To: Design
Subject: Kick-off, 96-well deep-well plate, 1.0 mL, V-bottom

Testing and sample-storage labs want a single-use plate that keeps 96 liquid samples apart while they are pipetted by robot, sealed, shaken, spun, frozen and stacked. We expect to sell 500,000 a year. It is a cheap consumable bought by the case, so cost per plate matters a great deal.

It must fit existing equipment:
- Footprint to ANSI/SLAS 1: 127.76 x 85.48 mm, ±0.25 mm, corner radius 1.6 to 4.8 mm.
- Short bottom flange to ANSI/SLAS 3: 2.41 mm high, standing out at least 1.27 mm.
- Wells to ANSI/SLAS 4: 9.00 mm pitch, A1 centred 14.38 mm from the left edge and 11.24 mm from the back.
- Overall height no more than 37 mm.

In use:
- Each well holds 1.0 mL under a mat whose plugs reach 3 mm in. The mat will be made to suit our wells.
- 1.0 mL of water can freeze under film without touching it.
- A pipette tip held 1 mm above the lowest point leaves less than 10 µL.
- Film is heat-sealed with up to 1,300 N on the plate. Each well must seal separately, clear of spills on the top.
- Plates stack on each other, open or under 0.1 mm film, without touching the seals, and slide no more than 0.5 mm in all along the length or the width.
- Full plates are spun at 3,500 x g in flat-floored swing-out buckets.
- Use from -80 °C to a 121 °C autoclave, with water, ethanol and bleach.
- Empty mass under 80 g.
- Users must see the liquid level, and see and feel which way round the plate is.

We are a laboratory-plastics maker with clean-room moulding, thermoforming, extrusion, welding, printing and assembly. Outside firms supply tooling, machined and pressed metal, rubber, films and sterilising.

**Design reasoning**

**What 9 mm of pitch leaves for a millilitre**

The standards fix the outline and the grid. What I can choose is how each 9 mm cell is used and how the block carries its load.

Square wells hold the most. With shared 0.8 mm walls they would be 8.2 mm across, about 67 mm² each, and the plate could be near 20 mm tall. But liquid creeps up square corners when shaken, and neighbours would share one sealing land, so one failed seal joins two samples. I take round wells, each with its own tube and sealing rim.

The bore is 7.2 mm at the mouth with a 0.6 mm wall. That makes the tube 8.4 mm outside and leaves 0.6 mm between tubes at the top. With the rims at 33.0 mm, the well is 31.1 mm deep and holds about 1,166 µL to the brim. A 3 mm plug takes about 122 µL, leaving about 1,040 µL. A 7.0 mm bore of the same depth would leave about 987 µL, which fails. The spare 40 µL is worth only 1 mm of height, so I stay at 33 mm.

The V has an included angle of 110 degrees and a 0.9 mm radius inside the tip. With a pipette tip 1 mm above the lowest point, about 4 µL lies below it; a flat floor would hold about 38 µL. A 60 degree cone would save only another 2 µL or so and cost about 65 µL of capacity, putting the well below 1.0 mL under a mat.

**Rims that seal one by one**

Film could be fused to a flat deck, but 1,300 N over roughly 5,800 mm² is only 0.22 MPa, and a spill would lie in the seal. Instead, each well has a ring 8.5 mm across standing 0.4 mm above the deck. After the outer chamfer and the lead-in, its flat land is 0.43 mm wide, or 10.6 mm². Each ring gets 13.5 N on average, so the pressure is about 1.3 MPa. Neighbouring rings are 0.5 mm apart. The lead-in, 0.5 mm deep and 0.1 mm wide, guides mat plugs and pipette tips.

**Carrying 96 tubes from the edge**

The plate stands on its flange, so every load on the wells must reach the skirt. A bare 1.2 mm deck cannot do that. Taking a 9 mm strip across the 78.8 mm width, the sealer gives (1,300/12) x 78.8/8 = 1,070 N·mm, and 1,070/2.16 mm³ is nearly 500 MPa. Filling the space between the wells would be stiff enough, but the plate would weigh over 150 g and the thick sections would sink and cool slowly.

So I run a rib along every row and column, from skirt to skirt, joining the tubes. The ribs start 1.5 mm above the base, where they are 1.3 mm thick, and thicken to 1.61 mm under the deck. That is 0.2 mm above the well tips, so the V bottoms help to pass the pull on and the seals below stay clear. One rib with its strip of deck has a section modulus of about 280 mm³, so the same moment gives about 4 MPa. That is a plain beam figure. The pull also has to pass round thin tube walls, so the sealing load needs a test.

Spinning is harsher, and it sets the size of the ribs. A full plate is 76 g plus 96 g of water, and at 3,500 x g that weighs 0.172 x 3,500 x 9.81 = 5.9 kN. On the same strip that is (5,900/12) x 78.8/8 = 4,840 N·mm, and 4,840/280 mm³ is about 17 MPa, against a yield near 30 MPa. Ribs 0.8 mm thick that stopped 6 mm above the base would have a modulus of only about 140 mm³ and reach about 33 MPa. Just above the cone the liquid pressure is about 0.85 MPa, so the hoop stress is 0.85 x 3.47/0.6 = 4.9 MPa. The tubes are safe in hoop; the ribs and the skirt's root are the concern. The skirt therefore thickens from 1.26 mm under the deck to 1.5 mm at the flange, with a 0.5 mm blend outside. The middle tips, 1.3 mm above the base, may sag until the bucket floor takes part of their load.

**A stack that stays off the seals**

A recess under the foot drops 0.7 mm over the deck of the plate below, with 0.19 mm of play a side. The step inside the foot lands on that deck's edge. Twelve of the rib ends run down the skirt as tapered spurs and widen the landing by 0.7 mm where they stand. The plates stack at a pitch of 31.9 mm, which puts the upper well tips 0.2 mm above the lower rims.

A deeper recess would locate more firmly, but it eats the neck joining skirt to foot. At 0.7 mm the neck is 1.71 mm high. At 1.3 mm it would be 1.11 mm, and the same bending moment would stress it 2.4 times as much.

The corner at H1 is cut back about 5 mm along each wall, from the deck down to a ledge 20.5 mm above the base. It can be seen and felt, and a lid can be keyed to it.

**One material, one shot**

Polystyrene is clear and cheap but softens near 100 °C, so the autoclave rules it out. Medical-grade polypropylene stands 121 °C, water, ethanol and bleach, and is translucent. Its weakness is cold: at -80 °C it is brittle, and a dropped plate may crack.

Thermoforming looks cheap, but each 81 mm² cell of sheet would have to stretch into nearly 700 mm² of well, thinning it more than eightfold. A separate skirt would need a second tool and a joint, and the joint's error would sit between footprint and grid. I injection mould the whole plate in one shot, which 500,000 a year pays for.

The mould pulls straight and parts at the underside of the foot, so the whole footprint is formed in one half. That half also carries 96 polished pins for the bores. Nothing is undercut. The bores have only 0.25 degrees of draft; 0.5 would cost about 40 µL, nearly all my spare. The price is careful polishing along the draw. The ribs have 0.3 degrees a face and the skirt 1 degree outside and 0.5 inside. The ribs are thicker than the 0.6 mm tube walls and may pull sinks into the bores, so the bores of the first samples must be gauged too.

Six valve-gated hot drops feed the deck, each in the middle of a block of 4 x 4 wells and between four rims. The farthest well in a block is then 19 mm from its gate; from one central gate it would be 59 mm. The valves must shut flush, because the rims stand only 0.4 mm above the deck. Sixteen ejectors push on the deck's margins, in seats 0.1 mm deep and clear of the seals. The right margin also has a 17 x 3.2 mm marking panel, and each end wall a 0.15 mm deep relief.

There are no bought parts and no assembly. The order is mould, eject, cool lying flat, gauge footprint and rims, leak-test the wells, print the index, bag, and irradiate if sold sterile.

**Against the brief**

- Footprint: met at 127.76 x 85.48 mm, corners R3. The tolerance allows only about 0.2 percentage points of shrinkage error, so first samples must be gauged.
- Flange: met, 2.41 mm high and standing out 1.74 mm at the ends and 1.80 mm at the sides. The edge radius and root blend leave just over 0.9 mm flat.
- Grid: met, 9.00 mm pitch, A1 at 14.38 and 11.24 mm.
- Height: met, 33.0 mm.
- 1.0 mL under a 3 mm plug: met, about 1,040 µL. A flat-ended 4 mm plug leaves only about 1,003 µL.
- Freezing under film: to be tested. 1.0 mL becomes 1,090 µL and stays 1.9 mm below the film if the ice is level, but it can freeze with a domed top. Under a mat, fill to 0.9 mL.
- Residue: met by geometry, about 4 µL; wetting is to be tested.
- Separate seals: met in layout by 96 rims. Clear of spills: still open, as a drop of water can stand higher than the 0.4 mm rims. Either the rims must grow taller or the buyer must be asked whether users can wipe the deck first; whichever it is, it is to be tested. Sealing is to be tested hot, at 1,300 N and at the program's 1,470 N, as the middle rims may sag and get less than their share.
- Stacking: slide met, 0.38 mm in all along the length or the width. Clear of the seals: met open and under film at nominal sizes, but only 0.1 mm is left over a 0.1 mm film and warp could use that up, so it is to be tested. A plate stacked on a mat is not located.
- 3,500 x g: not met yet. The plain beam sum puts about 17 MPa in the ribs, and 20 MPa at the program's 4,000 x g, against a yield near 30 MPa. But the rib roots have no radii and may yield locally, and the sum leaves out the bending of the tube walls as the pull passes round them. It also leaves out the bending of the 1.71 mm neck, which carries the whole load from skirt to foot and must be worked out too. A rubber bucket pad would help. Before release, radii must be worked out that blend rib, tube and V bottom in the narrow gaps between the tubes, with the plate still under 80 g, and full plates must be spun to prove the ribs, tube walls and neck. The model doesn't have these radii yet.
- -80 to 121 °C and the chemicals: suited by material; cold drops and flatness after autoclaving are to be tested.
- Mass: met, 76 g.
- Orientation: met by the cut corner. Visible level: to be tested; the outer wells are seen through both skirt and tube, the inner ones only from above.
- Volume: suited to one hardened mould. Cost: not costed.

design.py (build123d, millimetres) builds the pieces and their assembly, and ends with product, the parts list, where each made piece names the folder of its shop programs. Its other words: bodies: what moves as one, the first standing still; order: each copy with the way it comes from, and how far; carries: the load of its use; yearly: how many are made in a year; spec: the ratings, loads, sizes and flows of such a product.

FILE: design.py
"""96-well deep-well plate, 1.0 mL, V bottom: one polypropylene moulding."""
from math import radians, sin, sqrt, tan

from build123d import *


HEIGHT = 33.0  # over the rims
WALL = 1.2  # deck and cut corner
EDGE_R = 0.2

# Foot: ANSI/SLAS 1 footprint, ANSI/SLAS 3 short flange
LENGTH, WIDTH, FOOT_R = 127.76, 85.48, 3.0
FLANGE_H, FLANGE_R, ROOT_R = 2.41, 0.3, 0.5
RECESS_H, RECESS_R, STACK_PLAY = 0.7, 1.0, 0.2  # takes the deck of a like plate; shallow, to leave a thick neck

# Skirt, at the flange, and its cut corner at H1
SKIRT_L, SKIRT_W, SKIRT_R, INSIDE_R = 124.2, 81.8, 1.5, 0.5
ROOT_WALL, DRAFT, INSIDE_DRAFT = 1.5, 1.0, 0.5  # the skirt spreads out over the foot and thickens toward it
NOTCH, LEDGE_Z = 6.3, 20.5
RELIEF_L, RELIEF_H, RELIEF_DEPTH = 59.0, 3.0, 0.15  # in each end wall, open to the deck

# Wells: ANSI/SLAS 4 grid, centred on the footprint; 1.17 mL to the brim, 1.0 mL under a mat's 4 mm plugs
COLUMNS, ROWS, PITCH = 12, 8, 9.0
MOUTH_D, WELL_WALL, WELL_DRAFT = 7.2, 0.6, 0.25  # polished pins and pockets
RIM_D, RIM_H, RIM_DRAFT = 8.5, 0.4, 3.0
RIM_BREAK, LEAD_IN = 0.1, 0.5
FILM_ROOM = 0.2  # in a stack, between the rims below and the tips above
TIP_R, CONE = 1.5, 110.0  # tip and included angle of the V bottom

# Ribs on every row and column; some run on down as stacking spurs
RIB_T, RIB_Z, RIB_DRAFT = 1.3, 1.5, 0.3  # thickness at the lower edge, just above the well tips; no radii at the roots
SPUR_TOP, SPUR_FOOT = 1.9, 0.7  # out from the skirt
SPUR_COLUMNS, SPUR_ROWS = (2, 5, 8, 11), (3, 6)

# Ejector seats and marking panel in the deck's margins
MARK_DEPTH = 0.1
EJECTOR_D, EJECTOR_X, EJECTOR_Y = 2.8, 56.5, 38.3
PANEL_L, PANEL_W, PANEL_X = 17.0, 3.2, 58.8

DECK_Z = HEIGHT - RIM_H
TIP_Z = RECESS_H + RIM_H + FILM_ROOM
LEAN = (DECK_Z - FLANGE_H) * tan(radians(DRAFT))
DECK_L, DECK_W = SKIRT_L - 2 * LEAN, SKIRT_W - 2 * LEAN
COLUMN_X = [(i - (COLUMNS - 1) / 2) * PITCH for i in range(COLUMNS)]
ROW_Y = [((ROWS - 1) / 2 - i) * PITCH for i in range(ROWS)]


def well_body(inset):
    """One well as a solid: its outside at inset 0, its bore at one wall's inset."""
    half, slope = radians(CONE / 2), tan(radians(WELL_DRAFT))
    top_r = MOUTH_D / 2 + WELL_WALL - inset
    apex_z = TIP_Z + TIP_R - (TIP_R - inset) / sin(half)
    shoulder_r = (top_r - (HEIGHT - apex_z) * slope) / (1 - slope / tan(half))
    shoulder_z = apex_z + shoulder_r / tan(half)
    with BuildPart() as well:
        with BuildSketch(Plane.XZ) as section:
            Polygon((0, apex_z), (shoulder_r, shoulder_z), (top_r, HEIGHT), (-top_r, HEIGHT), (-shoulder_r, shoulder_z), align=None)
            fillet(section.vertices().group_by(Axis.Y)[0], TIP_R - inset)
            split(bisect_by=Plane.YZ)
        revolve()
    return well.part


def block(inside):
    """The skirted body with its cut corner, or the hollow inside it."""
    base_z, root, corner_r, draft = (RECESS_H, ROOT_WALL, INSIDE_R, INSIDE_DRAFT) if inside else (FLANGE_H, 0, SKIRT_R, DRAFT)
    inset = WALL if inside else 0
    with BuildPart() as body:
        with BuildSketch(Plane.XY.offset(base_z)):
            RectangleRounded(SKIRT_L - 2 * root, SKIRT_W - 2 * root, corner_r)
        extrude(amount=DECK_Z - inset - base_z, taper=draft)
        with BuildSketch(Plane.XY.offset(HEIGHT - inset)):
            with Locations((-SKIRT_L / 2, -SKIRT_W / 2)):
                RegularPolygon(NOTCH + inset * sqrt(2), 4)
        extrude(amount=HEIGHT - LEDGE_Z, dir=(0, 0, -1), taper=DRAFT, mode=Mode.SUBTRACT)
    return body.part


def rib(span, spurs):
    """A drafted rib along y, from skirt to skirt, with or without a spur at each end."""
    low_t, top_t = (RIB_T + 2 * (z - RIB_Z) * tan(radians(RIB_DRAFT)) for z in (RECESS_H, DECK_Z))
    inside = span / 2 - ROOT_WALL
    with BuildPart() as web:
        with BuildSketch(Plane.XZ):
            Polygon((-low_t / 2, RECESS_H), (low_t / 2, RECESS_H), (top_t / 2, DECK_Z), (-top_t / 2, DECK_Z), align=None)
        extrude(amount=span / 2, both=True)
        foot, top = (inside - SPUR_FOOT, inside - SPUR_TOP) if spurs else (span, span)
        with BuildSketch(Plane.YZ):
            Polygon((-foot, RECESS_H), (foot, RECESS_H), (top, RIB_Z), (-top, RIB_Z), align=None)
        extrude(amount=top_t, both=True, mode=Mode.SUBTRACT)
    return web.part


def underside():
    """The hollow under the deck: between tubes, ribs and skirt, and the stacking recess."""
    tube, hollow = well_body(0), block(inside=True)
    ribs = [Pos(x, 0) * rib(SKIRT_W, n in SPUR_COLUMNS) for n, x in enumerate(COLUMN_X, 1)]
    ribs += [Pos(0, y) * Rot(Z=90) * rib(SKIRT_L, n in SPUR_ROWS) for n, y in enumerate(ROW_Y, 1)]
    with BuildPart() as recess:
        with BuildSketch():
            RectangleRounded(DECK_L + 2 * STACK_PLAY, DECK_W + 2 * STACK_PLAY, RECESS_R)
        extrude(amount=RECESS_H, taper=DRAFT)
        fillet(recess.edges().group_by(Axis.Z)[-1], EDGE_R)
    with BuildPart() as room:
        add(hollow)
        add(ribs, mode=Mode.SUBTRACT)
        add(recess.part)
        with GridLocations(PITCH, PITCH, COLUMNS, ROWS):
            add(tube, mode=Mode.SUBTRACT)
    return room.part


def rim():
    """The sealing rim of one well, before it is bored."""
    with BuildPart() as boss:
        with BuildSketch(Plane.XZ.shift_origin((0, 0, DECK_Z))) as section:
            Trapezoid(RIM_D, RIM_H, 90 - RIM_DRAFT, align=(Align.CENTER, Align.MIN))
            chamfer(section.vertices().group_by(Axis.Y)[-1], RIM_BREAK)
            split(bisect_by=Plane.YZ)
        revolve()
    return boss.part


def bore():
    """The inside of one well, with a lead-in at its mouth."""
    inside = well_body(WELL_WALL)
    with BuildPart() as pin:
        add(inside)
        with Locations((0, 0, HEIGHT - LEAD_IN / 2)):
            Cone(MOUTH_D / 2 - LEAD_IN * tan(radians(WELL_DRAFT)), MOUTH_D / 2 + RIM_BREAK, LEAD_IN)
    return pin.part


def make_plate():
    body, room, boss, pin = block(inside=False), underside(), rim(), bore()
    with BuildPart() as plate:
        # Foot flange and skirt
        with BuildSketch():
            RectangleRounded(LENGTH, WIDTH, FOOT_R)
        extrude(amount=FLANGE_H, taper=DRAFT)
        fillet(plate.edges().group_by(Axis.Z)[-1], FLANGE_R)
        add(body)
        flange_top = plate.faces().filter_by(Plane.XY).sort_by(Axis.Z)[1]
        fillet(flange_top.inner_wires()[0].edges(), ROOT_R)
        fillet(plate.edges().group_by(Axis.Z)[-1], EDGE_R)
        # Reliefs in the end walls
        with BuildSketch(Plane.XY.offset(DECK_Z)):
            with GridLocations(DECK_L + WALL - 2 * RELIEF_DEPTH, 0, 2, 1):
                Rectangle(WALL, RELIEF_L)
        extrude(amount=RELIEF_H, dir=(0, 0, -1), taper=DRAFT, mode=Mode.SUBTRACT)
        # Ejector seats and marking panel
        with BuildSketch(Plane.XY.offset(DECK_Z)):
            with GridLocations(2 * PITCH, 2 * EJECTOR_Y, COLUMNS // 2, 2):
                Circle(EJECTOR_D / 2)
            with GridLocations(2 * EJECTOR_X, 4 * PITCH, 2, 2):
                Circle(EJECTOR_D / 2)
            with Locations((PANEL_X, 0)):
                Rectangle(PANEL_W, PANEL_L)
        extrude(amount=-MARK_DEPTH, mode=Mode.SUBTRACT)
        # Hollow, rims and bores
        add(room, mode=Mode.SUBTRACT)
        with GridLocations(PITCH, PITCH, COLUMNS, ROWS):
            add(boss)
            add(pin, mode=Mode.SUBTRACT)
    return plate.part


if __name__ == "__main__":
    assembly = Compound(children=[
        Location() * make_plate(),  # Plate-1
    ])

GRIP = [0, -SKIRT_W / 2, HEIGHT / 2]
EMPTY_N, FULL_N = 0.7, 1.7  # weight, without and with 96 mL of sample

product = {
    "name": "96-well deep-well plate, 1.0 mL, V bottom",
    "yearly": 500000,
    "pieces": {"Plate": {"folder": "plate", "material": "PP medical", "finish": "frosted clear plastic"}},
    "bodies": {"plate": ["Plate-1"]},
    "order": [{"put": ["Plate-1"]}],
    "carries": [{"on": ["Plate-1"], "newtons": 1470}],  # platen of a heat sealer, on the rims
    "spec": {
        "size": [LENGTH, WIDTH, HEIGHT],
        "grams": 76,
        "mates": [["Plate-1", "SBS plate"], ["Plate-1", "wells 96"]],
        "wetted": ["Plate-1"],
        "meets": ["water", "ethanol", "bleach", "autoclave"],
        "range_c": [-80, 121],
        "rcf": 4000,  # full, in a swing-out bucket, whose floor takes up the middle well tips as they sag
        "acts": [
            {"act": "plate grip", "mate": "gripper", "from": 0, "to": 0.1, "grip": "Plate-1", "at": GRIP,
             "by": ["ribbed skirt walls"], "curve": [[0, 0], [0.1, 15]], "source": "estimated from usual values"},
            {"act": "lift", "mate": "SBS plate", "from": 0, "to": 10, "grip": "Plate-1", "at": GRIP,
             "by": ["weight"], "curve": [[0, 0], [0.1, EMPTY_N], [10, EMPTY_N]], "source": "worked"},
            {"act": "plate in nest", "mate": "SBS nest", "from": 0, "to": 4, "grip": "Plate-1", "at": GRIP,
             "by": ["weight", "the nest's floor"], "curve": [[0, -EMPTY_N], [3.9, -EMPTY_N], [4, 2]], "source": "worked; the last push estimated"},
            # In the mat and peel acts the hand works the mat or the film, and the plate is only held
            {"act": "mat on, one row", "mate": "sealing mat", "from": 0, "to": 4, "grip": "Plate-1", "hold": "Plate-1", "at": [0, ROW_Y[0], HEIGHT],
             "by": ["the mat's plugs, squeezed in the bores"], "curve": [[0, 0], [1, 30], [3.8, 40], [4, 60]], "source": "estimated from usual values"},
            {"act": "carry full", "mate": "SBS nest", "from": 0, "to": 40, "grip": "Plate-1", "at": GRIP,
             "by": ["weight", "liquid in the wells"], "curve": [[0, 0], [0.1, FULL_N], [40, FULL_N]], "source": "worked"},
            {"act": "seal peel", "mate": "sealing film", "from": 0, "to": COLUMNS * PITCH, "grip": "Plate-1", "hold": "Plate-1", "at": [COLUMN_X[0], ROW_Y[-1], HEIGHT],
             "by": ["adhesive"], "curve": [[0, 0], [4, 15], [PITCH, 10], [100, 10], [COLUMNS * PITCH, 0]], "source": "estimated from usual values"},
        ],
    },
}
